We need a crop-spraying drone: six rotors and 30 litres of liquid. It's for contractors who fly all day in season and mend the machines themselves at the edge of the field, so broken blades and arm parts have to change with ordinary hand tools. Tank and battery must come out by gloved hand, without tools. Plan on 100 machines a year.

Two people lift it off a pickup, so ready to fly with battery and an empty tank it should weigh 33 kg. Packed, it has to fit a space 1.1 m wide, 1.6 m long and 1.05 m high. Their charging trailers take packs of 51.8 V nominal and keep pace if the machine hovers full on 10.2 kW, and a charge must last 0.14 hours at that load. For gusts I want full thrust at least twice the full take-off weight. Spray at 7 litres a minute or more, with a droplet size the pilot can change in flight without changing the flow. The tank has to drain by itself, because the next field may get a different chemical. It should take a level 2 g landing with a full tank. Expect 0 to 40 °C, dust, sun, pesticide, and a hose-down every evening.

We have mills, lathes, sheet metal, welding, a composites bench, printers and an electronics bench. Suppliers cover castings, forgings, mouldings, extrusions, rubber, springs, coatings, circuit boards, motors and batteries.

## Design

## What 30 litres asks of six rotors

At the 33 kg target, take-off is 63 kg. My piece-by-piece estimate comes to 38 kg, so I size everything for 68 kg: 68 × 9.81 / 6 = 111 N a rotor in the hover. Twice the weight is 222 N; I design for 250 N.

Other cases:

- **Side arm:** 250 N at 808 mm from the hinge.
- **Landing:** 68 × 9.81 × 2 / 4 = 334 N a leg.
- **Tank:** 32 kg when full, at 2 g, about 630 N.

## Choices that decide the layout

| Question | Chosen | Alternative | Why it loses |
|---|---|---|---|
| Rotor size | 881 mm | 760 mm | Ideal hover power rises from 5.75 to 6.67 kW. Within 10.2 kW, blades and drives would need 65 % overall efficiency instead of 56 %. |
| Folded side arms | One above the other | Side by side on one level | A 40 mm tube beside a 54 mm lock nut needs 47 mm between axes. One pair of hinges would stand that much further out, on longer and heavier brackets. |
| Spray | Two spinning discs | Pressure nozzles | Their droplet size changes with pressure, and so with flow. |

The motors stand on a regular hexagon, 2,150 mm across. Neighbours are 1,075 mm apart, which leaves 194 mm between blade tips. The front side arms lie 36 mm below the nose and tail arms, the rear ones 36 mm above. When folded, the side arms therefore pass 72 mm apart, axis to axis. The nose and tail arms fold down.

The tank drops between two side beams, with the battery behind it. Both lift out upward.

## Arms that lock without tools

Each arm is a 40 × 37 mm carbon tube. Outside the lock collar it sees 250 × 712 = 178 N·m; over a section modulus of 1,683 mm³ that is 106 MPa.

The tube lies in a stub that is open on one side. A nut on an M46 × 2 thread closes the stub and wedges on its cone. After about nine turns it leaves the thread and slides on, 28 mm in all, enough to clear the 26 mm that it covers. Nut and fork are the same alloy, so the grip doesn't change with temperature.

At the fork's screws the moment is 250 × 0.846 = 212 N·m. The fork is 64 mm tall, which makes a couple of 3.3 kN, or about 830 N for each of four M5 screws in each cheek. The side beams are milled in one piece so that forks, floors and decks are screwed to solid metal.

## Rotor drive

| | Needed | Available |
|---|---|---|
| Hover, about 2,800 rpm | 4.4 N·m | 5 N·m rated |
| 250 N, 4,200 rpm | 9.9 N·m | 11 N·m peak |
| Controller at 250 N | 9.9 / 0.0955 = 104 A | 120 A peak |

The torques assume a blade efficiency of 0.74. The motor drives the hub directly. Thrust goes from bell to shaft head, and through a clip to the lower of two 6001 bearings. From there a spacer and the upper bearing's outer ring pass it to a lip in the motor base.

At 4,200 rpm a blade pulls 0.102 kg × 0.177 m × 440² = 3.5 kN. It turns on a 10 mm steel bush held at both ends, so the screw only keeps the cap down.

## Liquid, from filler to disc

The tank holds about 31.6 litres. Its floor slopes to an outlet whose boss ends flush with it, and whose elbow has a hand valve. The pump is rated at 8 l/min, 4 for each disc. Throwing 4 l/min off a 78 mm disc at 16,000 rpm takes 0.067 × 1,676 × 0.039² = 0.17 N·m; the motor is rated at 0.18. Seal friction and air drag come on top and have to be worked out; the motor may have to go up a size. Disc speed sets the droplets, pump speed the flow.

## Pieces, and what their processes ask

| Pieces | Material | Process and shape |
|---|---|---|
| Floors, decks | 6061-T6, 2 mm | Laser. The nose floor is 5052-H32, for its bent chin |
| Beams, boom roots, pod housings | 6061-T6 | Milled; beam pockets open to one side, with 4.2 mm corners |
| Forks, motor bases, bells | 6061-T6 | Turned, then milled |
| Pod clamps | 6063-T6 | Cut from a profile: 600 a year share one section |
| Blades | PA6-GF30 on 7075-T6 inserts | Moulded, 600 of each hand a year; edges 0.9 mm or thicker |
| Tank | HDPE, 3 mm | Rotomoulded with rounded edges; turned neck and bosses welded on |
| Nose and tail bodies | ASA, 2.5 mm | Injection moulded; 1° draft, notch edges leaning 3° for shut-off |
| Canopy, rear cover | ASA, 2 mm | Thermoformed, then routed |
| Stops, latches, tees, nozzle clamps | PA12 | Powder printed, without tooling |
| Legs, crossbars, skids | 6061-T6 tube | Sawn and drilled |
| Motor shafts, blade bushes | Stainless 303 | Turned |
| Hinge pins | Stainless 420 | Turned, hardened, ground |
| Spray discs, shrouds | Acetal | Turned; the discs also milled |

Bought: carbon tubes, motor windings and magnets, controllers, bearings, battery, pump, nozzle motors, sensors, avionics, fittings and fasteners.

## Leads and hoses across six folds

A 14-cell, 28 Ah pack feeds a power board in the nose and one in the tail. At full thrust the drives draw about 650 A; the pack gives 28 × 25 = 700 A, which its socket passes for 10 seconds. That isn't shown to be enough, as the current rises when the voltage sags; the larger pack (see the check below) and its socket have to be sized for it. Mains run in the right beam and signals in the left. Motor leads snake inside the arm tubes, which gives slack at the hinges. Nozzle hoses and leads cross each fold along its axis, so they twist instead of stretching. The compass stands 88 mm above the deck, and the mains take a half twist beneath it to cancel their field.

## Building and mending

1. Build the nose box up to its deck, add the beams and that deck, then the tail box, booms and avionics.
2. Fit battery tray, legs, skids and pump shelf.
3. Pin the arms; fit motor pods, lamps, hubs, blades and nozzles.
4. Drop in the tank, connect it, then fit covers and battery.

Blades come off with the hub cap, after six screws. Four M4 screws join each motor housing to its clamp. Controllers unplug at the motor and at the power board. A damaged side fork unscrews once its frame box is open; the nose and tail forks are bonded and riveted in their booms, which makes them a workshop job. The tank needs two latches turned, its valve shut, a hose and a plug pulled; the battery two latches and its plug.

## Check against the brief

- **30 litres:** met, about 31.6.
- **33 kg:** missed, about 38 kg. The frame group is 13.7 kg of it and is where I'd look first, but 5 kg is over a third of that. Will the buyer take 38 kg, 19 kg a person, plus what the larger pack below adds?
- **Packed size:** met by layout, about 930 × 1,420 × 915 mm in a space of 1,100 × 1,600 × 1,050.
- **51.8 V nominal:** met, 14 cells × 3.7 V.
- **10.2 kW:** to be tested. It needs 5.75 / 10.2 = 56 % from blades and drives together, or 59 % in the thinner air at 40 °C.
- **0.14 hours:** 51.8 × 28 / 10,200 = 0.142 h, but to an empty pack with no landing reserve, so missed in any safe flight. The pack needs more than 28 Ah; the reserve has to be worked out, its weight comes on top of the 68 kg I size for and raises the hover power, and the flight time is to be tested.
- **Thrust:** 1,500 / 667 = 2.25 times the weight on paper, in bursts of up to 10 seconds; to be tested.
- **7 l/min:** pump rated at 8; to be tested through strainer and valves.
- **Droplets:** disc speed changes separately from flow; the size range is to be tested.
- **Draining:** missed for the tank. Its shoulders, over the beams and in front, are level and can hold liquid; they must slope inward. Hoses and pump keep a remainder that has to be flushed out.
- **2 g landing:** to be tested, above all the printed tees. In the leg tube at the socket's mouth, 334 × 0.135 = 45 N·m gives 88 MPa, ignoring the crossbar's help.
- **Tank and battery by hand:** no tools needed; gloves to be tried. Without a shut-off the tank would have to be empty before its hose is pulled, so the outlet has a hand valve ahead of the hose; only what the hose holds runs out. The valve's 8.4 mm bore is wider than the strainer's 7.6 mm neck, so it isn't what limits the pump.
- **Field repair:** missed for the nose and tail forks, which are bonded in. The frame must clamp their booms, so that boom and fork change as one spare; the grip has to be worked out. Ordinary hand tools do for blades, motors, side forks and arm tubes, which come with knuckle and lock collar bonded on; to be tried.
- **Weather, dust and hosing:** to be tested. The motor has no seals but its bearings' own, so they are the lipped 2RS kind. Pesticide resistance isn't shown: the EPDM seals and polycarbonate lenses have to be checked against the sprays' solvents, and changed if these attack them.
- **100 a year:** the processes suit it, but the two body moulds each make only 100 parts a year; their cost has to be weighed against thermoforming before they're ordered.

Other weak spots: hover torque and disc torque both sit close to their ratings (the first must be reworked with the larger pack), and hot, wet blades need a spin test for strength and flutter. There is one battery and no stop button; its plug is the isolator. Nobody can reach it past turning rotors, so the pilot's remote has a guarded switch that stops all six.

The model that follows doesn't have the larger pack, the clamped booms or the sloping tank shoulders yet. They hold up its release, and so does the buyer's answer on the weight.

design.py (build123d, millimetres) builds the pieces and their assembly, and ends with product, the parts list, where each made piece names the folder of its shop programs. Its other words: bodies: what moves as one, the first standing still; joins: how the copies of a body hold; joints: a tree, each at 0 in the pose drawn; stops: copies that meet at the end of a range; followers: pushed along until they touch; cables: drawn only; order: each copy with the way it comes from, and how far; show: about six seconds of the product at work; slings: cloth or cord fast to two bodies; bends: pressed aside as the other moves; carries: the load of its use; yearly: how many are made in a year; spec: the ratings, loads, sizes and flows of such a product; drives: what moves each axis; tools: tool points with their payload; balances: it walks, flies, swims or balances. Part 1 of 5:

FILE: design.py
"""Crop-spraying hexacopter: 30 litres, six folding arms, two spinning-disc nozzles."""

import math
from functools import cache

from build123d import *


# ---- Layout. The arms lie on three levels, so that the side arms pass each other when folded.
Z_MID, STAGGER = 651, 36
WHEELBASE, SIDE_SWEEP = 2150, 23
SIDE_X, SIDE_Y = WHEELBASE / 2 * math.cos(math.radians(30)), WHEELBASE / 4  # a regular hexagon
SIDE_ARM, END_ARM = 808, 520  # hinge pin to motor axis
TUBE_D, TUBE_WALL = 40, 1.5  # roll-wrapped carbon tube, ground outside
SHEET = 2
CLEAR = {3: 3.4, 4: 4.5, 5: 5.5, 6: 6.6}
PITCH = {3: 0.5, 4: 0.7, 5: 0.8, 6: 1}
PILOT, PILOT_CLEAR, CLINCH_HOLE = 2.4, 3.2, {3: 4.2}  # holes for 2.9 tapping screws, and for clinch nuts

# ---- Arm hinge: x along the arm from the pin, y toward the side that it folds to.
SIDE_FOLD, END_FOLD, PIN_OFFSET, PIN_D = 110, 90, 26, 8  # the side arms fold along the beams, the end arms down
FORK_H, FORK_Y, FORK_TAIL, FORK_FACE, FORK_EDGE = 64, (-24, 42), -52, 36, 3
FORK_ROOM, FORK_ROOM_H, FORK_FLOOR, FORK_CORNER = (-12, 14), 54, -21, 6.5
TAIL_END, TAIL_Y, TAIL_ROOM_H, FORK_WAY = -20, 24, 48, 25
FORK_HOLES, WING_HOLE = [(x, y) for x in (-30, -46) for y in (-14, 14)], (10, 37.5)
STUB_END, STUB_D, STUB_BORE, STUB_CONE = 76, 48, 40.1, 9  # the cone narrows by 1 a side over that length
STUB_FLARE = ((31.5, FORK_FACE), (27, 48))  # radius and place of its two ends
LOCK_THREAD, LOCK_PITCH, COLLAR_X = 46, 2, (78, 96)
NUT_AT, NUT_L, NUT_D, NUT_BORE, NUT_TURNS = 50, 70, 54, 40.4, 14
FLUTES, FLUTE_D, FLUTE_R, FLUTE_L = 24, 4, 28, 42
NUT_SKIRT, NUT_RELIEF = 49.2, (44, 62)  # the bore before the cone, and behind the thread
O_RING, RING_GROOVE, RING_AT = (39.5, 1.5), (42.5, 2.1), 66  # squeezed by 17 % on the tube, it keeps the nut from walking
TUBE_START, SPIGOT_END, SPIGOT_D, KNUCKLE_BORE, KNUCKLE_BACK = 20, 64, 36.8, 31, 13
COLLAR_BORE, LINER_X = TUBE_D + 0.2, (11, 23)
EYE_R, EYE_BORE, HEEL_L, RIVETS, RIVET_HOLE = 10, 12, 16, (32, 56), 4.1
BUSH_FLANGE, BUSH_L = 6.9, 12
PIN_GROOVE = (6, 0.75)  # DIN 6799 clip 6
SLEEVE_L, SLEEVE_D, SLEEVE_AT = 50, 46, {"front left": -311, "front right": -243}
PINCH_Y, PINCH_H, PINCH_PAD, SLIT = -26, 11, 14, 2
CLIP_Y, CLIP_W, CLIP_BORE, CLIP_WALL, CLIP_MOUTH, CLIP_LIP = 104, 20, 39.6, 0.8, 34, (9, 6)
CLIP_BACK, CLIP_FOOT, CLIP_SCREWS = -24, 24, (-6, 6)  # from the folded tube's axis
BRACKET_FOOT, BRACKET_RIB, BRACKET_HOLES = (5, 32), 10, [(y, -12) for y in (-10, 10)]

# ---- Motor pod: origin where the motor's axis meets the tube's, x outward.
CLAMP_X, CLAMP_TOP, CLAMP_W, CLAMP_BORE, CLAMP_WALL = (-48, 28), 23.5, 48, 40.1, 3
LUG_W, LUG_BOTTOM, LUG_FOOT, LUG_STEP = 16, -42, (34, 2.5), (-32, -26)
CLAMP_PINCH, CLAMP_HOLES = [(-20, -31), (16, -31)], [(x, y) for x in (-22, 14) for y in (-26, 26)]
CLAMP_FLANGE, CLAMP_FLUTE = 4, 8  # the housing's screws go up the flutes in the flanks, and through the flange
CLAMP_CHAMBERS, CHAMBER_D, FLOOR_T = [(-17.2, 18.3), (17.2, 18.3)], 6.5, 1
LEAD_X, LEAD_D, KEY_X, KEY_HOLE, KEY_SEAT = -36, 18, 21, 4.1, 3.3  # the leads' way, and two set screws that key the pod to the tube
POD_X, POD_W, POD_R, POD_WALL = (-84, 45), 60, 7, 2
POD_Z, POD_CEILING, HUMP_X, HUMP_TOP, HUMP_W, HUMP_SLOPE = (CLAMP_TOP + FLOOR_T, 46), 42.5, -62, 56, 42, 8
POD_GROOVES, POD_GROOVE = (29, 33, 37, 41), (1.5, 0.5)  # between the cooling ribs: heights, width and depth
POD_HOLES, POD_BOSS = [(-60, -26), (-60, 26)], 5  # for the floor's inner end
ESC_HOLES = [(-76, -24.5), (-76, 24.5)]
ESC_SEATS, ESC_TOP = [(POD_X[0] + POD_WALL, -31), (21, POD_X[1] - POD_WALL)], POD_Z[1] - POD_WALL  # in the ceiling, for the heat pads of the controller
BASE_HOLES = [(x, y) for x in (-16, 16) for y in (-16, 16)]
PHASE_R, PHASE_STEP, PHASE_D, SHAFT_ROOM = 25, 24, 7, 22
PHASE_HOLES = [(-PHASE_R * math.cos(math.radians(k * PHASE_STEP)), PHASE_R * math.sin(math.radians(k * PHASE_STEP))) for k in (-1, 0, 1)]
BEARING = (12, 28, 8)  # 6001
SEAT_D, SEAT_H = 32, 1.5  # the base's pilot in the housing
BEARING_Z = (POD_Z[1] - SEAT_H, 72)
WAVE_SPRING, WAVE_T, WAVE_H = (12.2, 17), 0.3, 1.3  # it sits in a gap of 1, and preloads both bearings
BASE_VENTS, BASE_VENT_R, BASE_VENT_D = 8, 39, 18
BELL_D, RING_BORE, RING_Z, BELL_TOP = 104, 100.6, (57, 84), 95
STATOR_D, STATOR_Z, STATOR_BORE, SLOTS, POLES = 96, (60, 80), 36, 36, 40
BELL_ROOM, BELL_WEB, BELL_BOSS, BELL_NOSE = (48.5, 91), (39.5, 92), (27, 87), (8.25, 81)  # radius and height of each step inside
VENTS, VENT_Z, VENT_H, VENT_D, VENT_R = 16, 86.5, 4, 20, 57.5
SHAFT_HEAD, SHAFT_GROOVE = (18, 2.5), (9, 1.15)  # DIN 6799 clip 9
SHAFT_BORE = (6, 78)  # across, and the height at which it ends
HUB_HOLES = [(x, y) for x in (-11, 11) for y in (-19, 19)]
PIVOT_R, HUB_W, HUB_FOOT, HUB_T, HUB_BLOCK, HUB_EYE = 35.5, 28, (32, 48), 8, 18, 18.1
WASHER_T, ROOT_T, ROOT_R, ROOT_L, ROOT_BORE = 2, 8, 17, 19, 10.1
INSERT_HUB, INSERT_T, INSERT_R, INSERT_L, INSERT_PIN = 16, 2, 14, 31, (-11, 2.5)  # the root's metal eye, and the hole that clocks it in the mould
INSERT_KEYS, INSERT_KEY_D = [(12, -7.5), (12, 7.5), (24, -8.5), (24, 0), (24, 8.5)], 7
BUSH_D, BUSH_HEAD, BUSH_SEAT, BUSH_SEAT_D = 10, (13, 2), 3, 10.1  # a blade turns on a bush that is pressed into the plate and seated in the cap
CAP_FOOT, CAP_WING, CAP_HUMP, CAP_EYE = 4, 5, 2, 22
WASHER, CUSHION_T, CUSHION_GAP = (10.5, 20), 2, 1.6  # rubber cushions are squeezed by 20 %
HUB_GAP, ROOT_SEAT = ROOT_T + 2 * WASHER_T + CUSHION_GAP, ROOT_T / 2 + WASHER_T
BLADE_Z, BLADE_FOLD = BELL_TOP + HUB_T + ROOT_SEAT, 92
# From the pivot: station, chord, leading edge, height of mid-chord, pitch, thickness, camber, thickness of the edges.
BLADE = [(18, 33, 16.5, 0, 0, 7.6, 0, 6.6), (30, 37, 18, 0, 2, 6.2, 0, 5.6), (48, 44, 18.5, -0.5, 10, 6, 0.5, 3), (72, 62, 23, -2, 17, 5.9, 2, 0.9), (101, 70, 25, -4, 17, 5.9, 3, 0.9),
         (127, 68, 24, -4, 16.5, 5.9, 2.8, 0.9), (154, 63, 23, -4, 15.5, 5.8, 2.6, 0.9), (226, 51, 20, -4, 13, 5.2, 2, 0.9), (298, 42, 17, -6, 11.5, 4.2, 1.6, 0.9), (355, 33, 14, -8, 10.5, 3.1, 1.2, 0.9),
         (387, 25, 11, -10, 10, 2.5, 0.8, 0.9), (405, 13, 6, -11, 10, 1.8, 0.3, 0.9)]
# Along the chord: place, and share of the thickness. The mass lies well forward and the tip is not swept back, against flutter
CHORD_STATIONS, CHORD_DEPTHS = [0, 0.06, 0.16, 0.32, 0.52, 0.76, 1], [0, 0.74, 0.98, 0.96, 0.64, 0.22, 0]
LENS_X, LENS_D, LENS_L, LENS_SKIRT, LENS_TAB, LAMP_SCREW = 46, 44, 24, (40, 10), (20, 40, 20), -5
LAMP_D, LAMP_SPIGOT, BOARD_T, LAMP_BOARD_D = 43, 14, 1.6, 39.6
LENS_WALL, LENS_SLOPE, TAB_CELLS, TAB_RIB = 2.2, 22, 3, 1.2
LENS_RIB = (4.4, 15)  # width and inner radius of the ribs that take the screws

# ---- Frame: a nose box and a tail box, each between a floor and a deck, joined by two side beams.
# The nose's skeleton is the tail's, turned over about x; heights of beams, webs and booms count from Z_MID.
BOX_H = FORK_H + STAGGER
FLOOR_TOP = {-1: Z_MID + FORK_H / 2 - BOX_H, 1: Z_MID - FORK_H / 2}  # -1 the nose, 1 the tail
DECK_Z = {end: z + BOX_H for end, z in FLOOR_TOP.items()}
BEAM_X, BEAM_W, BEAM_WEB, BEAM_FLANGE, BEAM_END, BEAM_FOOT = 146, 28, 2, 2.5, 177, 254
BEAM_RIB, BEAM_CORNER, FOOT_POCKETS = 3, 4.2, [(196, 212), (228, 241)]
BEAM_IN, BEAM_OUT, BOX_BACK = BEAM_X - BEAM_W / 2, BEAM_X + BEAM_W / 2, 174
LEG_Y, SOCKET_HOLES = 146, 22
BEAM_HOLES = [(BEAM_X, LEG_Y + k * SOCKET_HOLES) for k in (-1, 1)]
LAND_W, LAND_H, LAND_IN, FRAME_TAP, LATCH_TAP = 12, 18, 140, 15.5, 12  # the lands that take the threads
LANE, LANE_Z, LANE_NOTCH, MAINS_D, MAINS_PITCH = 139, 13, (14, 22), 8.5, 9.5  # the leads run in the beams, through grommets in their ribs
WEB_AT, WEB_ANGLE, WEB_L, WEB_T, WEB_POST, WEB_BRACE = (144, 246), 131, 162, 10, 12, 10
BOOM_Y, BOOM_RING, BOOM_POST, BOOM_HOLES, BOOM_KEY, BOOM_WAY = (348, 400), 46, 10, (355, 374, 393), 5.1, 41
ROOT_WINDOWS, ROOT_WINDOW_D = [(362, 39), (386, 39)], 18
TIE_T, TIE_POSTS, POST_D, TIE_WINDOWS = 4, [(42, 202)], 9, [((-88, 200), (68, 22), 8), ((0, 200), (60, 22), 8), ((88, 200), (68, 22), 8)]
BOX_PLAN, BOX_WALL, BOX_DRAFT, BOX_GAP = [(172, BOX_BACK), (172, 262), (120, 376), (26, 410)], 2.5, 1, 0.4
BOX_CORNER = 4  # outside; the inside is one wall less
SHUT_OFF, NOTCH_FROM = 3, -36  # the notches' edges lean so that the mould's halves shut at that angle; a fork's notch starts there along it
HORN_END, HORN_BACK = {-1: 96, 1: 74}, BOX_BACK - 0.5
TANK_STOPS = {-1: [(BEAM_IN, 128), (96, 128), (96, 112), (BEAM_IN, 96)], 1: [(BEAM_IN, 122), (125, 122), (121, 79), (100, 79), (100, 74), (BEAM_IN, 74)]}
TONGUE_Y, TONGUE_H, TONGUE_SCREWS, STOP_WALL = (98.5, 118), 26, (-6, 6), 3.5  # the room in the beam that holds a stop, and the wall of a hollow one
CHIN_RISE, NOSE_GROOVES, NOSE_GROOVE_Z, NOSE_GROOVE = 14, (70, 82, 94, 106), (606, 642), (2.6, 1.2)
HATCH, HATCH_Y = (110, 72), 298
POWER_BOARD, BOARD_Y, POWER_HOLES, POST_H = (108, 86), 291, [(x, y) for x in (-48, 48) for y in (-37, 37)], 8
INLET_STUDS, MOTOR_PLUGS, MOTOR_POLES = [(-11, 20), (11, 20)], [(0, -14), (-38, 20), (38, 20)], 11  # M6 terminals and XT150 sockets
SPARE_PLUGS, THROTTLE_PLUGS = [(-27, -35), (27, -35)], [(42 * k, 3) for k in (-1, 0, 1)]
ROTOR_INLET, SPRAY_INLET = (14, 3), (-14, 3)  # for the flight controller's leads
FUSES, FUSE_PEG = [(-33, -22), (33, -22)], 2.7
STUD_PINS, STUD_PIN = [(2.54 * u, 2.54 * v) for u in range(-2, 3) for v in range(-2, 3)], 1.5  # each terminal is pressed in by 25 pins
SKIN = 2
CANOPY_PLAN, CANOPY_FOOT, CANOPY_BLEND = [(183, -BOX_BACK), (183, -250), (122, -379), (0, -421)], 665.5, 6
ROOF = [(0, -421, 739), (120, -378, 734), (103, -235, 781)]
CROWN = [(0, -227, 799), (103, -235, 780), (0, -172, 808)]
FLANK = [(122, -378, 733), (122, -172, 733), (105, -172, 791)]
WING = [(122, -378, 733), (122, -172, 733), (182, -172, 668)]
CANOPY_SCREWS, EAR_T = [(ROOF, 76, -383), (WING, 168, -215)], 6
TAPE_W, TAPE_OUT = 9, 1.5  # the foam tape under the canopy, and how far it stands out over the body's rim
NOTCH_LAP, NOTCH_SQUEEZE = (14, 8), 0.3  # how far a notch's seal laps the wall inside and outside of its beam
COVER_BLEND, COVER_FOOT = 8, 2.1  # the flange thins least in forming
COVER_PLAN, COVER_FLANGE, COVER_DRAFT = [(186, BOX_BACK), (237, 195), (217, 258), (122, 379), (26, 416)], 11, 30
COVER_ROOFS = [[(230, 200, 727), (230, 260, 727), (70, 200, 760)], [(0, 412, 732), (120, 376, 730), (0, 290, 762)], [(0, 200, 764), (70, 200, 760), (0, 290, 762)]]
COVER_SCREWS, SEAL_W, SEAL_GAP = [(60, 182), (165, 315)], 12, 2.1  # the foam gaskets are squeezed by 30 %
SOCKET_AT, SOCKET_BODY, SOCKET_SCREWS, SOCKET_FLANGE, SOCKET_TOP, SOCKET_SEAL = (96, 228), (42, 20), 26, 4, 766, (54, 32)
LATCHES, LATCH_L, LATCH_LIFT, LATCH_T, LATCH_FOOT, LATCH_TURN = [(BEAM_X, 90), (BEAM_X, LEG_Y)], 27, 3, 6, 25, 90
LATCH_PIVOT, LATCH_PLAY, LATCH_LUG, LUG_ARC = 7, 0.3, (7, 10), 40  # the lug runs in a slot of the deck
DETENT_R, DETENT_HOLE, PLUNGER, BALL_D = 9, 2.8, (5, 6), 4
LATCH_Z, STEP_GAP, LUG_GAP = DECK_Z[1] + SHEET + LATCH_LIFT, 1.5, 0.8  # under the latches: the tank's step and the battery's lugs
AVIONICS = {"Flight controller": ((0, -222), (77, 54, 16), (6, 2)), "Radio unit": ((-88, -222), (66, 50, 22), (5, 1)), "CAN hub": ((88, -222), (58, 44, 13), (4, 1)),
            "Power module": ((92, -292), (50, 34, 14), (4, 1))}  # place, size, and columns and rows of sockets
PORT_ROWS = 6.5
STAND_Y, STAND_H, STAND_LEG, STAND_HOLES, STAND_T, DAMPER_T = -212, 88, 47, [(-47, -12), (47, 12)], 3, 4
ANTENNA_AT, CAMERA_HOLES = (119, -293), [(-14, -352), (14, -352)]
METER_AT, METER_HOLES, TEE_AT = (-70, -192), (22, 62), (118, -190)

# ---- Tank and battery
TANK_WALL, TANK_R, TANK_SEAT, TANK_W, TANK_Y, TANK_BACK = 3, 9, 689, 258, (-120, 70), 56
BEADS, BEAD_DEEP, BEAD_W, BEAD_R = range(290, 620, 80), 16, (40, 20), (6, 7)  # across the back, so that the full tank keeps clear of tray and battery; widths and radii at mouth and floor
CAP_TILT, CAP_SEAT = 15, (0, -85, 862)
OUTLET_AT = (0, -40, 196)
SUMP_Y, SUMP_SLOPE, LEVEL_ALONG = -12, 20, 45  # the floor's rear slope, and the level switch on it
BOSS_D, BOSS_FLANGE, BOSS_NECK, BOSS_T = 42, 10, 22, 22
BOSS_PLUG, BOSS_THREAD, STUD_L = 24, 14, 12  # the boss ends flush with the floor, so that the tank drains
NECK_THREAD, NECK_PITCH, NECK_H, NECK_BORE, NECK_PLUG = 110, 4, 28, 96, 102
FILLER_D, FILLER_Z, FILLER_STEP, FILLER_DISH, FILLER_GRIPS, VENT_HOLE = 126, (5, 37), (118, 16), (36, 112, 3), 12, 10
FILLER_SPOKES, SPOKE_W = 6, 4
VALVE_D, BARB = 6.4, 0.3
GASKET_T, FILLER_CEILING, NECK_LAND = 3, NECK_H + SEAL_GAP, (101, 106)
STRAP_W, STRAP_T, STRAP_BEND, STRAP_EYE, STRAP_FOOT, STRAP_SCREWS = 16, 1.5, 8, (14.6, 26), (30, 10), [(-10, -71), (10, -71)]
STRAP_LUG, LUG_PILOT, LUG_CLEAR = 7, (1.7, 5.6), 2.4
STRAP_LINE = [(0, FILLER_Z[1] + 1), (-87, FILLER_Z[1] + 1), (-87, STRAP_LUG + STRAP_T / 2), (-66, STRAP_LUG + STRAP_T / 2)]
PAD, PAD_Y = (24, 110), -32
BATTERY, BATTERY_Y, BATTERY_Z = (230, 90, 320), 125, 500
TRAY_W, TRAY_BEND, TRAY_HOLES = 240, 2, (56, 26)
RAIL, RAIL_Z, RAIL_SCREWS, RAIL_PILOT, RAIL_PLAY = (10, 16), (8, 108), (22, 94), 8.2, 0.7
RAIL_SHIFT, RAMP_W, RAMP_Z, RAMP_FOOT, RAMP_LAND = 10, 44, (120, 150), 116, 1.5  # off centre, the rails take the battery one way round only; ramps lead it in

# ---- Landing gear
TRACK, SPLAY, SKID_L, FOAM_D, FOAM_Y = 600, 15, 780, 54, (184, 390)
SKID_Z = FOAM_D / 2
LEG_D, BAR_D, GEAR_WALL, LEG_FOOT, LEG_L, BAR_Z = 25, 22, 1.2, 14, 548, 253
FIT, TEE_WALL, GRIP = 0.3, 3, 33
BAR_START, BAR_BOLT, FOOT_BOLT, TOP_BOLT = 18, 38, 38, LEG_FOOT + LEG_L - 22
BAR_ALONG = (BAR_Z - SKID_Z) / math.cos(math.radians(SPLAY))
BAR_HALF = TRACK / 2 - BAR_ALONG * math.sin(math.radians(SPLAY))
SOCKET_T, SOCKET_Z = 6, {-1: FLOOR_TOP[-1] - SHEET, 1: FLOOR_TOP[1] - 2 * SHEET}
SOCKET_D, SOCKET_BORE, SOCKET_DEEP, SOCKET_HOLLOW = 30, LEG_D + 0.1, 40, (26, 23, 3)  # over the leg: the hollow, the bore of the shoulder, and its height
SOCKET_FLARE, SOCKET_EAR, SOCKET_SEAT = ((19, 9), 15), 8, 10  # radius and depth at which the flare meets the flange, and the depth at which it starts
RADAR_X, JAW_PITCH, JAW_BOLTS, JAW_T, SHELF_Z = -143, 60, 16, 14, -28
PUMP_AT, PUMP_HOLES, ALTIMETER_HOLES = (-17, 26), (12, 62), [(-16, 4), (16, 4)]

# ---- Nozzle: origin on the arm tube's axis
NOZZLE_AT = {"rear left": -85, "rear right": -150}
INLINE_AT, INLINE_L = {"rear left": -175, "rear right": -330}, 48  # the plugs in the nozzles' leads
SWING, SWING_Z, EAR_X, NECK_W, SWING_HOLE = 100, -33, (18, 23), 19, 5.3
SWING_WASHER, SWING_GAP = 1.5, 1.2  # the washer is squeezed by 20 %
STALK_D, STALK_Z, STALK_BOLT, STALK_SOCKET = 20, (-55, -278), -64, (-52, -74)
NOZZLE_D, NOZZLE_Z, NOZZLE_THREAD, NOZZLE_FLOOR = 42, (-282, -330), 38, -325
NOZZLE_HOLES, INLET_R, INLET_THREAD, INLET_DEEP, SEAL_D = [(x, y) for x in (-9, 9) for y in (-9, 9)], 28, 10, 11, 16
SHROUD_Z, SHROUD_T, DISC_D, DISC_Z, DISC_GROOVES = -347, 15, 78, (-353, -350), 18  # the disc throws 3 below the shroud's lip
GALLERY_D, GALLERY_Z, OUTLET_D, DUCT_D, DUCT_Z, DUCT_PLUG = 20, (-337, -342.5), 15, 4.2, -340, 35  # they lead the liquid round the disc's hub

LOW = (Align.CENTER, Align.CENTER, Align.MIN)
HIGH = (Align.CENTER, Align.CENTER, Align.MAX)
ALONG_X, ALONG_Y = Rot(0, 90, 0), Rot(-90, 0, 0)  # these lay a piece's z along x or y
UPSIDE_DOWN = Rot(180, 0, 0)
END = {1: Pos(0, 0, Z_MID), -1: Pos(0, 0, Z_MID) * UPSIDE_DOWN}

# ---- Half sections (radius, height) of the turned pieces
PIN_END = -FORK_H - 0.3
PIN = [(0, 1.8), (6.6, 1.8), (7, 1.4), (7, 0), (3.985, 0), (3.985, PIN_END), (PIN_GROOVE[0] / 2, PIN_END), (PIN_GROOVE[0] / 2, PIN_END - PIN_GROOVE[1]),
       (3.985, PIN_END - PIN_GROOVE[1]), (3.985, PIN_END - 2.5), (3.3, PIN_END - 3.2), (0, PIN_END - 3.2)]
BUSH = [(4.03, BUSH_FLANGE), (5.5, BUSH_FLANGE), (7, BUSH_FLANGE - 1), (7, 0), (6.03, 0), (6.03, 1 - BUSH_L), (5.6, -BUSH_L), (4.03, -BUSH_L)]
NUT_CONE, NUT_THREAD = STUB_END + 1 - STUB_CONE - NUT_AT, (STUB_END + 1 - NUT_AT, COLLAR_X[1] + 3 - NUT_AT)
RING_SEAT = (RING_AT - RING_GROOVE[1] / 2, RING_AT + RING_GROOVE[1] / 2)
NUT = [(NUT_SKIRT / 2 + 0.3, 0), (25.5, 0), (25.8, 0.3), (25.8, 4), (NUT_D / 2, 5), (NUT_D / 2, 48), (23.5, 60), (23.5, NUT_L - 1), (22.5, NUT_L), (NUT_BORE / 2 + 0.5, NUT_L), (NUT_BORE / 2, NUT_L - 0.5),
       (NUT_BORE / 2, RING_SEAT[1]), (RING_GROOVE[0] / 2, RING_SEAT[1]), (RING_GROOVE[0] / 2, RING_SEAT[0]), (NUT_BORE / 2, RING_SEAT[0]), (NUT_BORE / 2, NUT_RELIEF[1]), (NUT_RELIEF[0] / 2, NUT_RELIEF[1] - 1),
       (NUT_RELIEF[0] / 2, NUT_THREAD[1]), (LOCK_THREAD / 2, NUT_THREAD[1]), (LOCK_THREAD / 2, NUT_THREAD[0]), (STUB_D / 2, NUT_CONE), (NUT_SKIRT / 2, NUT_CONE - 2), (NUT_SKIRT / 2, 0.3)]
STUB = [(0, FORK_FACE), *STUB_FLARE, (STUB_D / 2 - 0.1, STUB_FLARE[1][1]), (STUB_D / 2 - 0.1, NUT_AT + NUT_CONE + 0.1 * STUB_CONE), (LOCK_THREAD / 2 + 1 / STUB_CONE, STUB_END), (0, STUB_END)]
LOCK_COLLAR = [(COLLAR_BORE / 2, COLLAR_X[0]), (LOCK_THREAD / 2 - 1.3, COLLAR_X[0]), (LOCK_THREAD / 2, COLLAR_X[0] + 1.3), (LOCK_THREAD / 2, COLLAR_X[1] - 1.3), (LOCK_THREAD / 2 - 1.3, COLLAR_X[1]),
               (COLLAR_BORE / 2, COLLAR_X[1])]
BASE_RIM = [(50, 54.5), (50, 56)]
BASE_LIP, BASE_WAY = BEARING_Z[1] + BEARING[2], 24
MOTOR_BASE = [(14.4, BEARING_Z[0]), (SEAT_D / 2 - 0.4, BEARING_Z[0]), (SEAT_D / 2 - 0.03, BEARING_Z[0] + 0.5), (SEAT_D / 2 - 0.03, POD_Z[1]), (29.5, POD_Z[1]), (29.5, 49.5), *BASE_RIM, (21, 56), (21, 58),
              (17.98, 58), (17.98, BASE_LIP + 1.5), (17.4, BASE_LIP + 2), (BASE_WAY / 2, BASE_LIP + 2), (BASE_WAY / 2, BASE_LIP), (BEARING[1] / 2, BASE_LIP), (BEARING[1] / 2, BEARING_Z[0] + 0.6)]
SPACER_L = BEARING_Z[1] - BEARING_Z[0] - BEARING[2]
BEARING_SPACER = [(12, 0), (13.6, 0), (13.9, 0.3), (13.9, SPACER_L - 0.3), (13.6, SPACER_L), (12, SPACER_L)]
CLIP_Z = BEARING_Z[0] - SHAFT_GROOVE[1]
SHAFT = [(0, SHAFT_BORE[1] + 1.1), (SHAFT_BORE[0] / 2, SHAFT_BORE[1]), (SHAFT_BORE[0] / 2, CLIP_Z - 2.5), (5.4, CLIP_Z - 2.5), (6, CLIP_Z - 1.7), (6, CLIP_Z), (SHAFT_GROOVE[0] / 2, CLIP_Z), (SHAFT_GROOVE[0] / 2, BEARING_Z[0]), (6, BEARING_Z[0]), (6, BELL_TOP),
         (SHAFT_HEAD[0] / 2, BELL_TOP), (SHAFT_HEAD[0] / 2, BELL_TOP + SHAFT_HEAD[1] - 0.5), (SHAFT_HEAD[0] / 2 - 0.5, BELL_TOP + SHAFT_HEAD[1]), (0, BELL_TOP + SHAFT_HEAD[1])]
BELL_BORE = BEARING[0] - 0.03
BELL = [(BELL_BORE / 2, BELL_NOSE[1]), (49.9, BELL_NOSE[1]), (RING_BORE / 2 - 0.02, BELL_NOSE[1] + 0.5), (RING_BORE / 2 - 0.02, RING_Z[1]), (BELL_D / 2, RING_Z[1]), (BELL_D / 2, 92), (51, 93),
        (BELL_BOSS[0], BELL_TOP), (BELL_BORE / 2 + 0.4, BELL_TOP), (BELL_BORE / 2, BELL_TOP - 0.4)]
FLUX_RING = [(RING_BORE / 2, RING_Z[0]), (BELL_D / 2 - 0.5, RING_Z[0]), (BELL_D / 2, RING_Z[0] + 0.5), (BELL_D / 2, RING_Z[1]), (RING_BORE / 2 + 0.3, RING_Z[1]), (RING_BORE / 2, RING_Z[1] - 0.3)]
BUSH_TOP, BUSH_TAP = HUB_T + HUB_GAP + BUSH_SEAT, 13
BLADE_BUSH = [(2.5, 0), (BUSH_HEAD[0] / 2, 0), (BUSH_HEAD[0] / 2, BUSH_HEAD[1]), (BUSH_D / 2 + 0.02, BUSH_HEAD[1]), (BUSH_D / 2 + 0.02, HUB_T), (BUSH_D / 2 - 0.01, HUB_T + 0.5),
              (BUSH_D / 2 - 0.01, BUSH_TOP - 0.4), (BUSH_D / 2 - 0.4, BUSH_TOP), (3, BUSH_TOP), (3, BUSH_TOP - BUSH_TAP), (2.5, BUSH_TOP - BUSH_TAP)]
LATCH_TOP = LATCH_LIFT + LATCH_T + 0.2
LATCH_BUSH = [(2.1, 0), (LATCH_PIVOT / 2 - 0.3, 0), (LATCH_PIVOT / 2, 0.3), (LATCH_PIVOT / 2, LATCH_TOP), (6, LATCH_TOP), (6, LATCH_TOP + 1.2), (5.7, LATCH_TOP + 1.5), (2.1, LATCH_TOP + 1.5)]
LAMP_BACK, LAMP_FLOOR = CLAMP_X[1] - LENS_X, -LENS_SKIRT[1] - BOARD_T
LAMP_BASE = [(17, LAMP_BACK - LAMP_SPIGOT), (SPIGOT_D / 2 - 0.5, LAMP_BACK - LAMP_SPIGOT), (SPIGOT_D / 2, LAMP_BACK - LAMP_SPIGOT + 0.5), (SPIGOT_D / 2, LAMP_BACK), (LAMP_D / 2, LAMP_BACK), (LAMP_D / 2, 0),
             (LENS_SKIRT[0] / 2 + 0.4, 0), (LENS_SKIRT[0] / 2 + 0.1, -0.3), (LENS_SKIRT[0] / 2 + 0.1, LAMP_FLOOR), (17, LAMP_FLOOR)]
TIE_POST = [(0, 0), (POST_D / 2 - 0.5, 0), (POST_D / 2, 0.5), (POST_D / 2, FORK_H - 0.5), (POST_D / 2 - 0.5, FORK_H), (0, FORK_H)]
PLUG_R = BAR_D / 2 - GEAR_WALL - 0.1
PLUG_DIMPLE = (10, 3)  # across, and the height of its floor
SKID_PLUG = [(0, PLUG_DIMPLE[1]), (PLUG_DIMPLE[0] / 2, PLUG_DIMPLE[1]), (PLUG_DIMPLE[0] / 2, 4), (12, 4), (14, 2), (14, 0), (PLUG_R, 0), (PLUG_R, -14), (PLUG_R - 1, -16), (6, -16), (6, -2), (0, -2)]
TANK_BOSS = [(BOSS_THREAD / 2, -TANK_WALL), (BOSS_PLUG / 2 - 0.3, -TANK_WALL), (BOSS_PLUG / 2, 0.3 - TANK_WALL), (BOSS_PLUG / 2, 0), (BOSS_D / 2, 0), (BOSS_D / 2, 5), (BOSS_D / 2 - 5, BOSS_FLANGE),
             (BOSS_NECK / 2, BOSS_FLANGE), (BOSS_NECK / 2, BOSS_T), (BOSS_THREAD / 2, BOSS_T)]
NECK = [(NECK_BORE / 2, -5), (NECK_PLUG / 2 - 1, -5), (NECK_PLUG / 2, -4), (NECK_PLUG / 2, 0), (57, 0), (57, 3), (52, 3), (52, 11), (NECK_THREAD / 2, 11), (NECK_THREAD / 2, NECK_H - 2),
        (NECK_LAND[1] / 2, NECK_H), (NECK_LAND[0] / 2, NECK_H), (NECK_BORE / 2, NECK_H - 2.5)]
FILLER = [(NECK_THREAD / 2, FILLER_Z[0]), (FILLER_STEP[0] / 2 - 1, FILLER_Z[0]), (FILLER_STEP[0] / 2, FILLER_Z[0] + 1), (FILLER_STEP[0] / 2, FILLER_STEP[1]), (FILLER_D / 2, FILLER_STEP[1]),
          (FILLER_D / 2, FILLER_Z[1] - 3), (FILLER_D / 2 - 3, FILLER_Z[1]), (VENT_HOLE / 2, FILLER_Z[1]), (VENT_HOLE / 2, FILLER_CEILING), (NECK_THREAD / 2, FILLER_CEILING)]
BARB_Z, VENT_TOP = FILLER_CEILING - FILLER_Z[1] - 0.1, 5
VENT_PLUG = [(VALVE_D / 2, BARB_Z - 3), (VENT_HOLE / 2 - 0.4, BARB_Z - 3), (VENT_HOLE / 2 + BARB, BARB_Z - 0.6), (VENT_HOLE / 2 + BARB, BARB_Z), (VENT_HOLE / 2 + 0.04, BARB_Z), (VENT_HOLE / 2 + 0.04, 0),
             (7, 0), (7, 2), (15, 2), (15, 3.5), (13, VENT_TOP), (VALVE_D / 2, VENT_TOP)]
NOZZLE_CAP = [(STALK_D / 2 + 0.05, -260), (12, -260), (12, -264), (NOZZLE_D / 2, STALK_Z[1]), (NOZZLE_D / 2, NOZZLE_Z[0]), (18.2, NOZZLE_Z[0]), (18.2, NOZZLE_Z[0] - 2), (NOZZLE_THREAD / 2, NOZZLE_Z[0] - 2),
              (NOZZLE_THREAD / 2, NOZZLE_Z[0] - 7.2), (18.2, NOZZLE_Z[0] - 8), (SEAL_D / 2, NOZZLE_Z[0] - 8), (SEAL_D / 2, STALK_Z[1]), (STALK_D / 2 + 0.05, STALK_Z[1])]
NOZZLE_BANDS = (-290, -318)
NOZZLE_HOUSING = [(NOZZLE_THREAD / 2, NOZZLE_Z[0]), (NOZZLE_D / 2, NOZZLE_Z[0]), *[(NOZZLE_D / 2 - r, z - dz) for z in NOZZLE_BANDS for r, dz in ((0, 0), (0.5, 0), (0.5, 2), (0, 2))],
                  (NOZZLE_D / 2, NOZZLE_Z[1] + 0.5), (NOZZLE_D / 2 - 0.5, NOZZLE_Z[1]), (4.5, NOZZLE_Z[1]), (4.5, NOZZLE_FLOOR), (18.05, NOZZLE_FLOOR), (18.05, NOZZLE_Z[0] - 11), (NOZZLE_THREAD / 2, NOZZLE_Z[0] - 11)]
SHROUD_IN = NOZZLE_Z[1] - SHROUD_T
SHROUD = [(7, NOZZLE_Z[1]), (36, NOZZLE_Z[1]), (48, SHROUD_Z + 5), (48, SHROUD_Z), (45.5, SHROUD_Z), (44, SHROUD_IN), (OUTLET_D / 2, SHROUD_IN), (OUTLET_D / 2, GALLERY_Z[1]), (GALLERY_D / 2, GALLERY_Z[1]),
          (GALLERY_D / 2, GALLERY_Z[0]), (4.5, GALLERY_Z[0]), (4.5, NOZZLE_Z[1] - 4), (7, NOZZLE_Z[1] - 4)]
DISC_HUB, DRIVE_FLATS, DRIVE_DEEP = -338, 6, 2
DISC = [(2.55, DISC_Z[0]), (DISC_D / 2 - 2, DISC_Z[0]), (DISC_D / 2, DISC_Z[0] + 1.2), (DISC_D / 2, DISC_Z[1]), (9, DISC_Z[1]), (6, DISC_Z[1] + 3), (6, DISC_HUB), (2.55, DISC_HUB)]

# ---- The six arms: motor, heading, length, roll that turns the hinge's y toward the fold, sense (1 anticlockwise), angle of the blades
ARMS = {
    "nose": ((0, -WHEELBASE / 2, Z_MID), -90, END_ARM, -90, 1, 0),
    "tail": ((0, WHEELBASE / 2, Z_MID), 90, END_ARM, -90, -1, 9),
    "front left": ((-SIDE_X, -SIDE_Y, Z_MID - STAGGER), 180 + SIDE_SWEEP, SIDE_ARM, 180, -1, 105),
    "front right": ((SIDE_X, -SIDE_Y, Z_MID - STAGGER), -SIDE_SWEEP, SIDE_ARM, 0, -1, 66),
    "rear left": ((-SIDE_X, SIDE_Y, Z_MID + STAGGER), 180 - SIDE_SWEEP, SIDE_ARM, 0, 1, 62),
    "rear right": ((SIDE_X, SIDE_Y, Z_MID + STAGGER), SIDE_SWEEP, SIDE_ARM, 180, 1, 104),
}
END_ARMS, SIDE_ARMS = list(ARMS)[:2], list(ARMS)[2:]
SIDES_AT = {-1: SIDE_ARMS[:2], 1: SIDE_ARMS[2:]}
FOLD = {name: END_FOLD if name in END_ARMS else SIDE_FOLD for name in ARMS}
POD = {name: Pos(*arm[0]) * Rot(0, 0, arm[1]) for name, arm in ARMS.items()}
ROOT = {name: POD[name] * Pos(-arm[2], 0, 0) for name, arm in ARMS.items()}
HINGE = {name: ROOT[name] * Rot(arm[3], 0, 0) for name, arm in ARMS.items()}
PIN_AT = {name: HINGE[name] * Pos(0, PIN_OFFSET, 0) * Rot(-180 * (arm[3] == 180), 0, 0) for name, arm in ARMS.items()}
FOLDED = HINGE["rear right"] * Pos(0, PIN_OFFSET, 0) * Rot(0, 0, SIDE_FOLD) * Pos(0, -PIN_OFFSET, 0)
CLIP_X = FOLDED.position.X + (FOLDED.position.Y + CLIP_Y) * math.tan(math.radians(90 + SIDE_SWEEP - SIDE_FOLD))
ROTOR = {name: Pos(*arm[0]) * Rot(0, 0, arm[5]) for name, arm in ARMS.items()}
PIVOTS = {name: [at * Rot(0, 0, turn) * Pos(PIVOT_R, 0, BLADE_Z) for turn in (0, 180)] for name, at in ROTOR.items()}
LAMP = {name: at * Pos(LENS_X, 0, 0) * ALONG_X for name, at in POD.items()}
COLLAR = {name: Pos((POD[name] * Pos(x, 0, 0)).position) * Rot(0, 0, (ARMS[name][1] + 90) % 180 - 90) for name, x in (SLEEVE_AT | NOZZLE_AT).items()}  # y to the rear
NOZZLE = {name: POD[name] * Pos(x, 0, 0) for name, x in NOZZLE_AT.items()}
CORNERS = [(side, end) for end in (-1, 1) for side in (-1, 1)]
FOOT = {(side, end): Pos(side * TRACK / 2, end * LEG_Y, SKID_Z) * Rot(0, 0, 90 - 90 * side) for side, end in CORNERS}  # x outward
LEAN = Rot(0, -SPLAY, 0)
FILLER_AT = Pos(*CAP_SEAT) * Rot(CAP_TILT, 0, 0)
SUMP = Pos(0, SUMP_Y, OUTLET_AT[2]) * Rot(SUMP_SLOPE, 0, 0)
BOSS_AT = [Pos(*OUTLET_AT) * UPSIDE_DOWN, SUMP * Pos(0, LEVEL_ALONG, 0) * UPSIDE_DOWN]
SHELF = Pos(RADAR_X, -LEG_Y, BAR_Z)
WEB = {(side, end): END[end] * Pos(side * WEB_AT[0], WEB_AT[1], -FORK_H / 2) * Rot(0, 0, 90 + side * (WEB_ANGLE - 90)) for side, end in CORNERS}


# ---- Sketches and solids that several pieces use

def polygon(points, plane=Plane.XY, radius=0):
    with BuildSketch(plane) as sketch:
        with BuildLine():
            Polyline(*points, close=True)
        make_face()
        if radius:
            fillet(sketch.vertices(), radius)
    face = sketch.sketch.face()
    return face if face.normal_at().dot(plane.z_dir) > 0 else -face


def section(points):
    return polygon(points, Plane.XZ)


def oblong(us, vs, plane=Plane.XY, radius=0):
    return polygon([(us[0], vs[0]), (us[1], vs[0]), (us[1], vs[1]), (us[0], vs[1])], plane, radius)


def about(size):
    return -size / 2, size / 2


def level(z):
    return Plane.XY.offset(z)


def both(points, end=1):
    """The right half's points and their mirror images, at the nose (-1) or the tail (1)."""
    return [(x, end * y) for x, y in points] + [(-x, end * y) for x, y in reversed(points) if x]


def spot(at, *point):
    return tuple((at * Pos(*point)).position)


def way(at, *direction):
    return tuple(round(v, 6) for v in Vector(spot(at, *direction)) - at.position)


def facet(points, inside):
    """The plane through three points, facing away from a point inside the body."""
    a, b, c = map(Vector, points)
    normal = (b - a).cross(c - a).normalized()
    return Plane(a, z_dir=normal if normal.dot(a - Vector(inside)) > 0 else -normal)


def faceted(planes, inset=0, radius=0):
    """The convex body behind the planes and their mirror images, drawn in by inset, with blended edges."""
    solid = Solid.make_box(1400, 1400, 1400, Plane((-700, -700, 0)))
    for plane in planes:
        for side in (1, -1) if abs(plane.z_dir.X) > 1e-6 else (1,):
            origin, normal = (Vector(side * v.X, v.Y, v.Z) for v in (plane.origin, plane.z_dir))
            solid = solid.split(Plane(origin - normal * inset, z_dir=normal), Keep.BOTTOM)
    return solid.fillet(radius, solid.edges()) if radius else solid


def walls(plan, end, z=0, draft=0):
    """The planes that stand on the edges of a symmetric plan and lean in by draft."""
    points = [(0, plan[0][1]), *plan, (0, plan[-1][1])]
    planes = []
    for (x0, y0), (x1, y1) in zip(points, points[1:]):
        out = Vector(y1 - y0, end * (x0 - x1)).normalized()
        planes.append(Plane((x0, end * y0, z), z_dir=out + Vector(0, 0, math.tan(math.radians(draft)))))
    return planes


def turned(points):
    with BuildPart() as piece:
        revolve(section(points), Axis.Z)
    return piece.part


def ring(bore, outside, z0, z1):
    return [(bore / 2, z0), (outside / 2, z0), (outside / 2, z1), (bore / 2, z1)]


def tube(d, wall, length, holes=()):
    """A tube up z with cross holes: (height, diameter, direction)."""
    with BuildPart() as piece:
        revolve(section(ring(d - 2 * wall, d, 0, length)), Axis.Z)
        for z, hole, direction in holes:
            with Locations(Plane((0, 0, z), z_dir=direction)):
                Cylinder(hole / 2, 2 * d, mode=Mode.SUBTRACT)
    return piece.part


# ---- Arms

FORK_SIDE = Plane.XZ.offset(-FORK_Y[1])


@cache
def fork_head():
    """The tube lies in a stub that is open to one side; the nut's skirt closes it and wedges on its cone."""
    with BuildPart() as fork:
        extrude(oblong(FORK_Y, about(FORK_H), Plane.YZ.offset(TAIL_END)), FORK_FACE - TAIL_END)
        chamfer(fork.edges().filter_by(Axis.X).group_by(Axis.Y)[0], FORK_EDGE)
        revolve(polygon([(x, r) for r, x in STUB]), Axis.X)
        split(bisect_by=Plane.XZ.offset(-FORK_Y[0]), keep=Keep.BOTTOM)
        extrude(oblong(FORK_ROOM, about(FORK_ROOM_H), FORK_SIDE, FORK_CORNER), FORK_Y[1] - FORK_FLOOR, mode=Mode.SUBTRACT)
        extrude(oblong((0, STUB_END), about(STUB_BORE), FORK_SIDE), FORK_Y[1], mode=Mode.SUBTRACT)
        with Locations(ALONG_X):
            Cylinder(STUB_BORE / 2, STUB_END, align=LOW, mode=Mode.SUBTRACT)
            Cylinder(FORK_WAY / 2, -TAIL_END, align=HIGH, mode=Mode.SUBTRACT)
        with Locations((0, PIN_OFFSET)):
            Cylinder(PIN_D / 2, FORK_H, mode=Mode.SUBTRACT)
    return fork.part

@cache
def make_hinge_fork():
    """Its tail is screwed between a frame plate and a beam's foot."""
    head = fork_head()
    with BuildPart() as fork:
        extrude(oblong((FORK_Y[0], TAIL_Y), about(FORK_H), Plane.YZ.offset(FORK_TAIL)), TAIL_END - FORK_TAIL)
        chamfer(fork.edges().filter_by(Axis.X).group_by(Axis.Y)[0], FORK_EDGE)
        extrude(oblong((FORK_TAIL - 20, TAIL_END), about(TAIL_ROOM_H), FORK_SIDE, FORK_CORNER), FORK_Y[1] - FORK_FLOOR, mode=Mode.SUBTRACT)
        add(head)
        with Locations(*FORK_HOLES):
            Cylinder(5 / 2, FORK_H, mode=Mode.SUBTRACT)
        with Locations(WING_HOLE):
            Cylinder(3 / 2, FORK_H, mode=Mode.SUBTRACT)
    return fork.part


SPIGOT = [(KNUCKLE_BORE / 2, TUBE_START), (SPIGOT_D / 2, TUBE_START), (SPIGOT_D / 2, SPIGOT_END - 0.8), (SPIGOT_D / 2 - 0.8, SPIGOT_END), (KNUCKLE_BORE / 2, SPIGOT_END)]


@cache
def make_end_fork():
    """Its spigot is bonded and riveted in the boom."""
    head = fork_head()
    with BuildPart() as fork:
        revolve(polygon([(-x, r) for r, x in SPIGOT]), Axis.X)
        with Locations(*[Pos(-x, 0, 0) * ALONG_Y for x in RIVETS]):
            Cylinder(RIVET_HOLE / 2, TUBE_D, align=LOW, mode=Mode.SUBTRACT)
        add(head)
    return fork.part


def knuckle_plan(fold):
    heel = Pos(0, PIN_OFFSET) * Rot(0, 0, 180 - fold)
    tip, toe = spot(heel, -FORK_ROOM[0], 0)[:2], spot(heel, -FORK_ROOM[0], -HEEL_L)[:2]
    tangent = spot(heel * Rot(0, 0, math.degrees(math.acos(EYE_R / -FORK_ROOM[0]))), EYE_R, 0)[:2]
    with BuildSketch() as plan:
        with BuildLine():
            Polyline((0, PIN_OFFSET - EYE_R), (KNUCKLE_BACK, PIN_OFFSET - EYE_R), (KNUCKLE_BACK, -TUBE_D / 2), (TUBE_START, -TUBE_D / 2), (TUBE_START, PIN_OFFSET + 4), toe, tip, tangent)
            ThreePointArc(tangent, (-EYE_R, PIN_OFFSET), (0, PIN_OFFSET - EYE_R))
        make_face()
        fillet(plan.vertices().sort_by_distance((KNUCKLE_BACK, PIN_OFFSET - EYE_R, 0))[0], FORK_CORNER)
    return plan.sketch


def knuckle(fold):
    """Bonded and riveted in the tube; its heel meets the fork's back wall when the arm is folded."""
    with BuildPart() as piece:
        extrude(knuckle_plan(fold), TUBE_D / 2, both=True)
        with BuildSketch(Plane.YZ):
            Circle(TUBE_D / 2)
            Rectangle(2 * PIN_OFFSET, TUBE_D, align=(Align.MIN, Align.CENTER))
        extrude(amount=TUBE_START, both=True, mode=Mode.INTERSECT)
        revolve(polygon([(x, r) for r, x in SPIGOT]), Axis.X)
        with Locations(ALONG_X):
            Cylinder(KNUCKLE_BORE / 2, SPIGOT_END, align=LOW, mode=Mode.SUBTRACT)
        with Locations((0, PIN_OFFSET)):
            Cylinder(EYE_BORE / 2, TUBE_D, mode=Mode.SUBTRACT)
        with Locations(*[Pos(x, 0, 0) * ALONG_Y for x in RIVETS]):
            Cylinder(RIVET_HOLE / 2, TUBE_D, align=LOW, mode=Mode.SUBTRACT)
    return piece.part


@cache
def make_knuckle():
    return knuckle(SIDE_FOLD)


@cache
def make_end_knuckle():
    return knuckle(END_FOLD)


def carbon_tube(start, stop, rivets, holes):
    """Bought cut and drilled. Each of the other holes is (place, diameter), and runs from the axis along its z."""
    with BuildPart() as piece:
        revolve(polygon([(x, r) for r, x in ring(TUBE_D - 2 * TUBE_WALL, TUBE_D, start, stop)]), Axis.X)
        for at, d in [*[(Pos(x, 0, 0) * ALONG_Y, RIVET_HOLE) for x in rivets], *holes]:
            with Locations(at):
                Cylinder(d / 2, TUBE_D, align=LOW, mode=Mode.SUBTRACT)
    return piece.part


def arm_tube(length, roll):
    holes = [(Pos(length + x, 0, 0) * Rot(turn - roll, 0, 0), d) for x, d, turns in ((LEAD_X, LEAD_D, (0, 180)), (KEY_X, KEY_HOLE, (-90, 90))) for turn in turns]
    return carbon_tube(TUBE_START, length + CLAMP_X[1], RIVETS, holes)


@cache
def make_side_tube():
    return arm_tube(SIDE_ARM, 0)


@cache
def make_end_tube():
    return arm_tube(END_ARM, ARMS["nose"][3])


@cache
def make_boom():
    """Drawn on its hinge; a screw of the root keys it from above or below."""
    root = BOOM_Y[0] - WHEELBASE / 2 + END_ARM
    keys = [(Pos(root + BOOM_HOLES[0] - BOOM_Y[0], 0, 0) * Rot(turn, 0, 0), BOOM_KEY) for turn in (-90, 90)]
    return carbon_tube(root, TAIL_END, [-x for x in RIVETS], keys)


@cache
def make_lock_nut():
    """Of the fork's own alloy, so that its grip on the cone is the same warm and cold."""
    point = FLUTE_D / 2 / math.tan(math.radians(59))
    flute = turned([(0, 0), (FLUTE_D / 2, 0), (FLUTE_D / 2, FLUTE_L), (0, FLUTE_L + point)])
    with BuildPart() as nut:
        revolve(section(NUT), Axis.Z)
        with PolarLocations(FLUTE_R, FLUTES):
            add(flute, mode=Mode.SUBTRACT)
    return nut.part


@cache
def make_lock_collar():
    return turned(LOCK_COLLAR)


@cache
def make_hinge_pin():
    """Hardened and ground: it takes the heel's force when the folded arm is pushed against its stop."""
    return turned(PIN)


@cache
def make_hinge_bush():
    return turned(BUSH)


def pinch_x(length):
    return 9 - length / 2, length / 2 - 9


def collar(length):
    """A slit collar for the arm tube, with two pairs of pinch lugs toward the front."""
    with BuildPart() as piece:
        with Locations(ALONG_X):
            Cylinder(SLEEVE_D / 2, length)
        for x in pinch_x(length):
            with BuildSketch(Plane.YZ.offset(x)), Locations((PINCH_Y + 3, 0)):
                RectangleRounded(15, PINCH_H, 1.5)
            extrude(amount=PINCH_PAD / 2, both=True)
        with BuildSketch(Plane.YZ):
            Circle(CLAMP_BORE / 2)
            Rectangle(SLEEVE_D, SLIT, align=(Align.MAX, Align.CENTER))
        extrude(amount=length / 2, both=True, mode=Mode.SUBTRACT)
        with Locations(*[(x, PINCH_Y) for x in pinch_x(length)]):
            Cylinder(CLEAR[3] / 2, PINCH_H, mode=Mode.SUBTRACT)
    return piece.part


@cache
def make_arm_sleeve():
    return collar(SLEEVE_L)


@cache
def make_arm_clip():
    """Around the folded tube's axis, open toward x; the tube spreads its lips by 3 a side."""
    r, back = (CLIP_BORE + CLIP_WALL) / 2, CLIP_BACK + CLIP_WALL / 2
    leaves = math.atan2(CLIP_FOOT / 2, back) - math.acos(r / math.hypot(back, CLIP_FOOT / 2))
    throat = math.asin(CLIP_MOUTH / CLIP_BORE)
    with BuildPart() as clip:
        with BuildSketch(Plane.XZ):
            with BuildLine():
                for side in (-1, 1):
                    root, top, neck = ((r * math.cos(angle), side * r * math.sin(angle)) for angle in (leaves, math.pi / 2, throat))
                    Polyline((back, 0), (back, side * CLIP_FOOT / 2), root)
                    ThreePointArc(root, top, neck)
                    Line(neck, (neck[0] + CLIP_LIP[0], neck[1] + side * CLIP_LIP[1]))
                offset(amount=CLIP_WALL / 2)
            make_face()
        extrude(amount=CLIP_W / 2, both=True)
        with Locations(*[Pos(back, 0, z) * ALONG_X for z in CLIP_SCREWS]):
            Cylinder(PILOT_CLEAR / 2, 2 * CLIP_WALL, mode=Mode.SUBTRACT)
    return clip.part


@cache
def make_clip_bracket():
    """From a beam's web out to a clip, under the tank's shoulder and clear of the other folded arm."""
    thick, wide = BRACKET_FOOT
    face, top = CLIP_X + CLIP_BACK, -STAGGER
    with BuildPart() as bracket:
        extrude(oblong(about(wide), (2 - FORK_H / 2, -1), Plane.YZ.offset(BEAM_OUT), 4), thick)
        extrude(polygon([(BEAM_OUT, -1), (BEAM_OUT, 2 - FORK_H / 2), (192, 2 - FORK_H / 2), (face - 8, top - 12), (face, top - 12), (face, top + 12)], Plane.XZ), BRACKET_RIB / 2, both=True)
        extrude(oblong(about(CLIP_W), (top - 12, top + 12), Plane.YZ.offset(face)), -4)
        with Locations(*[Pos(BEAM_OUT, y, z) * ALONG_X for y, z in BRACKET_HOLES]):
            Cylinder(CLEAR[4] / 2, thick, align=LOW, mode=Mode.SUBTRACT)
        with Locations(*[Pos(face, 0, top + z) * ALONG_X for z in CLIP_SCREWS]):
            Cylinder(PILOT / 2, 10, align=HIGH, mode=Mode.SUBTRACT)
    return bracket.part


# ---- Motor pods

def clamp_section():
    """As extruded; the slit is sawn afterwards."""
    with BuildSketch(Plane.YZ.offset(CLAMP_X[0])) as profile:
        Circle(CLAMP_BORE / 2 + CLAMP_WALL)
        add(oblong(about(CLAMP_W), (-5, CLAMP_TOP)))
        add(oblong(about(POD_W), (CLAMP_TOP - CLAMP_FLANGE, CLAMP_TOP)))
        Rectangle(LUG_W, -LUG_BOTTOM, align=(Align.CENTER, Align.MAX))
        with Locations((0, LUG_BOTTOM)):
            Rectangle(*LUG_FOOT, align=(Align.CENTER, Align.MIN))
        with Locations(*CLAMP_CHAMBERS):
            Circle(CHAMBER_D / 2, mode=Mode.SUBTRACT)
        Circle(CLAMP_BORE / 2, mode=Mode.SUBTRACT)
    return profile.sketch


def blind(d, depth, core=None):
    """A drilled hole from z = 0 down, with the drill's point; a tapped one is core across below its thread."""
    core = core or d
    return turned([(0, 0), (d / 2, 0), *([(d / 2, 1.5 - depth), (core / 2, 1.5 - depth)] if core < d else []), (core / 2, -depth), (0, -depth - 0.3 * core)])


POD_TAP = 12.5


@cache
def make_pod_clamp():
    with BuildPart() as clamp:
        extrude(clamp_section(), CLAMP_X[1] - CLAMP_X[0], dir=(1, 0, 0))
        extrude(oblong((CLAMP_X[0], LUG_STEP[0]), about(CLAMP_W), level(LUG_BOTTOM)), LUG_STEP[1] - LUG_BOTTOM, mode=Mode.SUBTRACT)
        Box(-4 * CLAMP_X[0], SLIT, -LUG_BOTTOM, align=HIGH, mode=Mode.SUBTRACT)
        with Locations((LEAD_X, 0)):
            Cylinder(LEAD_D / 2, CLAMP_TOP, align=LOW, mode=Mode.SUBTRACT)
        with Locations(*[(x, y, CLAMP_TOP - CLAMP_FLANGE) for x, y in CLAMP_HOLES]):
            Cylinder(CLEAR[4] / 2, CLAMP_FLANGE, align=LOW, mode=Mode.SUBTRACT)
            Cylinder(CLAMP_FLUTE / 2, TUBE_D, align=HIGH, mode=Mode.SUBTRACT)
        with Locations(*[Pos(x, 0, z) * ALONG_Y for x, z in CLAMP_PINCH]):
            Cylinder(CLEAR[4] / 2, LUG_W, align=LOW, mode=Mode.SUBTRACT)
            Cylinder(4 / 2, LUG_W, align=HIGH, mode=Mode.SUBTRACT)
        with Locations(Pos(KEY_X, 0, 0) * ALONG_Y):
            Cylinder(4 / 2, CLAMP_W, mode=Mode.SUBTRACT)
    return clamp.part


@cache
def make_pod_floor():
    """Only a lid: it lies between clamp and housing, which are screwed together through it."""
    with BuildPart() as floor:
        extrude(oblong(POD_X, about(POD_W), radius=POD_R), FLOOR_T)
        with Locations(*POD_HOLES, *CLAMP_HOLES):
            Hole(CLEAR[4] / 2)
        with Locations((LEAD_X, 0)):
            Hole(LEAD_D / 2)
    return floor.part


@cache
def make_pod_housing():
    """Carries the motor, and under its ceiling the speed controller, whose capacitors stand in the raised end."""
    tapped = blind(4, POD_TAP, 3.3)
    inner = (POD_X[0] + POD_WALL, POD_X[1] - POD_WALL)
    with BuildPart() as housing:
        extrude(oblong(POD_X, about(HUMP_W), level(POD_Z[1]), POD_R), HUMP_TOP - POD_Z[1])
        extrude(polygon([(HUMP_X, HUMP_TOP), (HUMP_X + HUMP_SLOPE, HUMP_TOP - HUMP_SLOPE), (HUMP_X + HUMP_SLOPE, POD_Z[1]), (POD_X[1], POD_Z[1]), (POD_X[1], HUMP_TOP)], Plane.XZ), POD_W, both=True, mode=Mode.SUBTRACT)
        extrude(oblong(POD_X, about(POD_W), level(POD_Z[0]), POD_R), POD_Z[1] - POD_Z[0])
        for z in POD_GROOVES:
            with BuildSketch(level(z)):
                add(oblong(POD_X, about(2 * POD_W)))
                add(oblong(POD_X, about(POD_W - 2 * POD_GROOVE[1])), mode=Mode.SUBTRACT)
            extrude(amount=POD_GROOVE[0], mode=Mode.SUBTRACT)
        with BuildSketch(level(POD_Z[0])) as room:
            add(oblong(inner, about(POD_W - 2 * POD_WALL)))
            with Locations(*[(x, y + math.copysign(POD_BOSS, y)) for x, y in POD_HOLES + CLAMP_HOLES]):
                RectangleRounded(2 * POD_BOSS, 4 * POD_BOSS, POD_BOSS - 1.5, mode=Mode.SUBTRACT)
            fillet([v for v in room.vertices() if abs(v.Y) > POD_W / 2 - POD_WALL - 0.01 and inner[0] < v.X < inner[1]], 3.1)
            fillet([v for v in room.vertices() if not inner[0] < v.X < inner[1]], POD_R - POD_WALL)
        extrude(amount=POD_CEILING - POD_Z[0], mode=Mode.SUBTRACT)
        extrude(oblong((inner[0], HUMP_X - 1), about(HUMP_W - 2 * POD_WALL), level(POD_Z[0]), POD_R - POD_WALL), HUMP_TOP - POD_WALL - POD_Z[0], mode=Mode.SUBTRACT)
        for xs in ESC_SEATS:
            extrude(oblong(xs, about(HUMP_W - 2 * POD_WALL), level(POD_CEILING), POD_R - POD_WALL), ESC_TOP - POD_CEILING, mode=Mode.SUBTRACT)
        with Locations(*[Pos(x, y, POD_Z[0]) * UPSIDE_DOWN for x, y in POD_HOLES + CLAMP_HOLES]):
            add(tapped, mode=Mode.SUBTRACT)
        for points, d in (([(0, 0)], SHAFT_ROOM), (BASE_HOLES, CLEAR[4]), (PHASE_HOLES, PHASE_D), (ESC_HOLES, CLEAR[3])):
            with Locations(*points):
                Hole(d / 2)
        with Locations((0, 0, POD_Z[1])):
            Cylinder(SEAT_D / 2, SEAT_H, align=HIGH, mode=Mode.SUBTRACT)
    return housing.part


@cache
def make_motor_base():
    with BuildPart() as base:
        revolve(section(MOTOR_BASE), Axis.Z)
        with Locations(*BASE_HOLES):
            Hole(4 / 2)
        with Locations(*PHASE_HOLES):
            Hole(PHASE_D / 2)
        with PolarLocations(BASE_VENT_R, BASE_VENTS, 180 / BASE_VENTS):
            Hole(BASE_VENT_D / 2)
    return base.part


@cache
def make_bearing_spacer():
    return turned(BEARING_SPACER)


@cache
def make_motor_shaft():
    return turned(SHAFT)


@cache
def make_flux_ring():
    return turned(FLUX_RING)
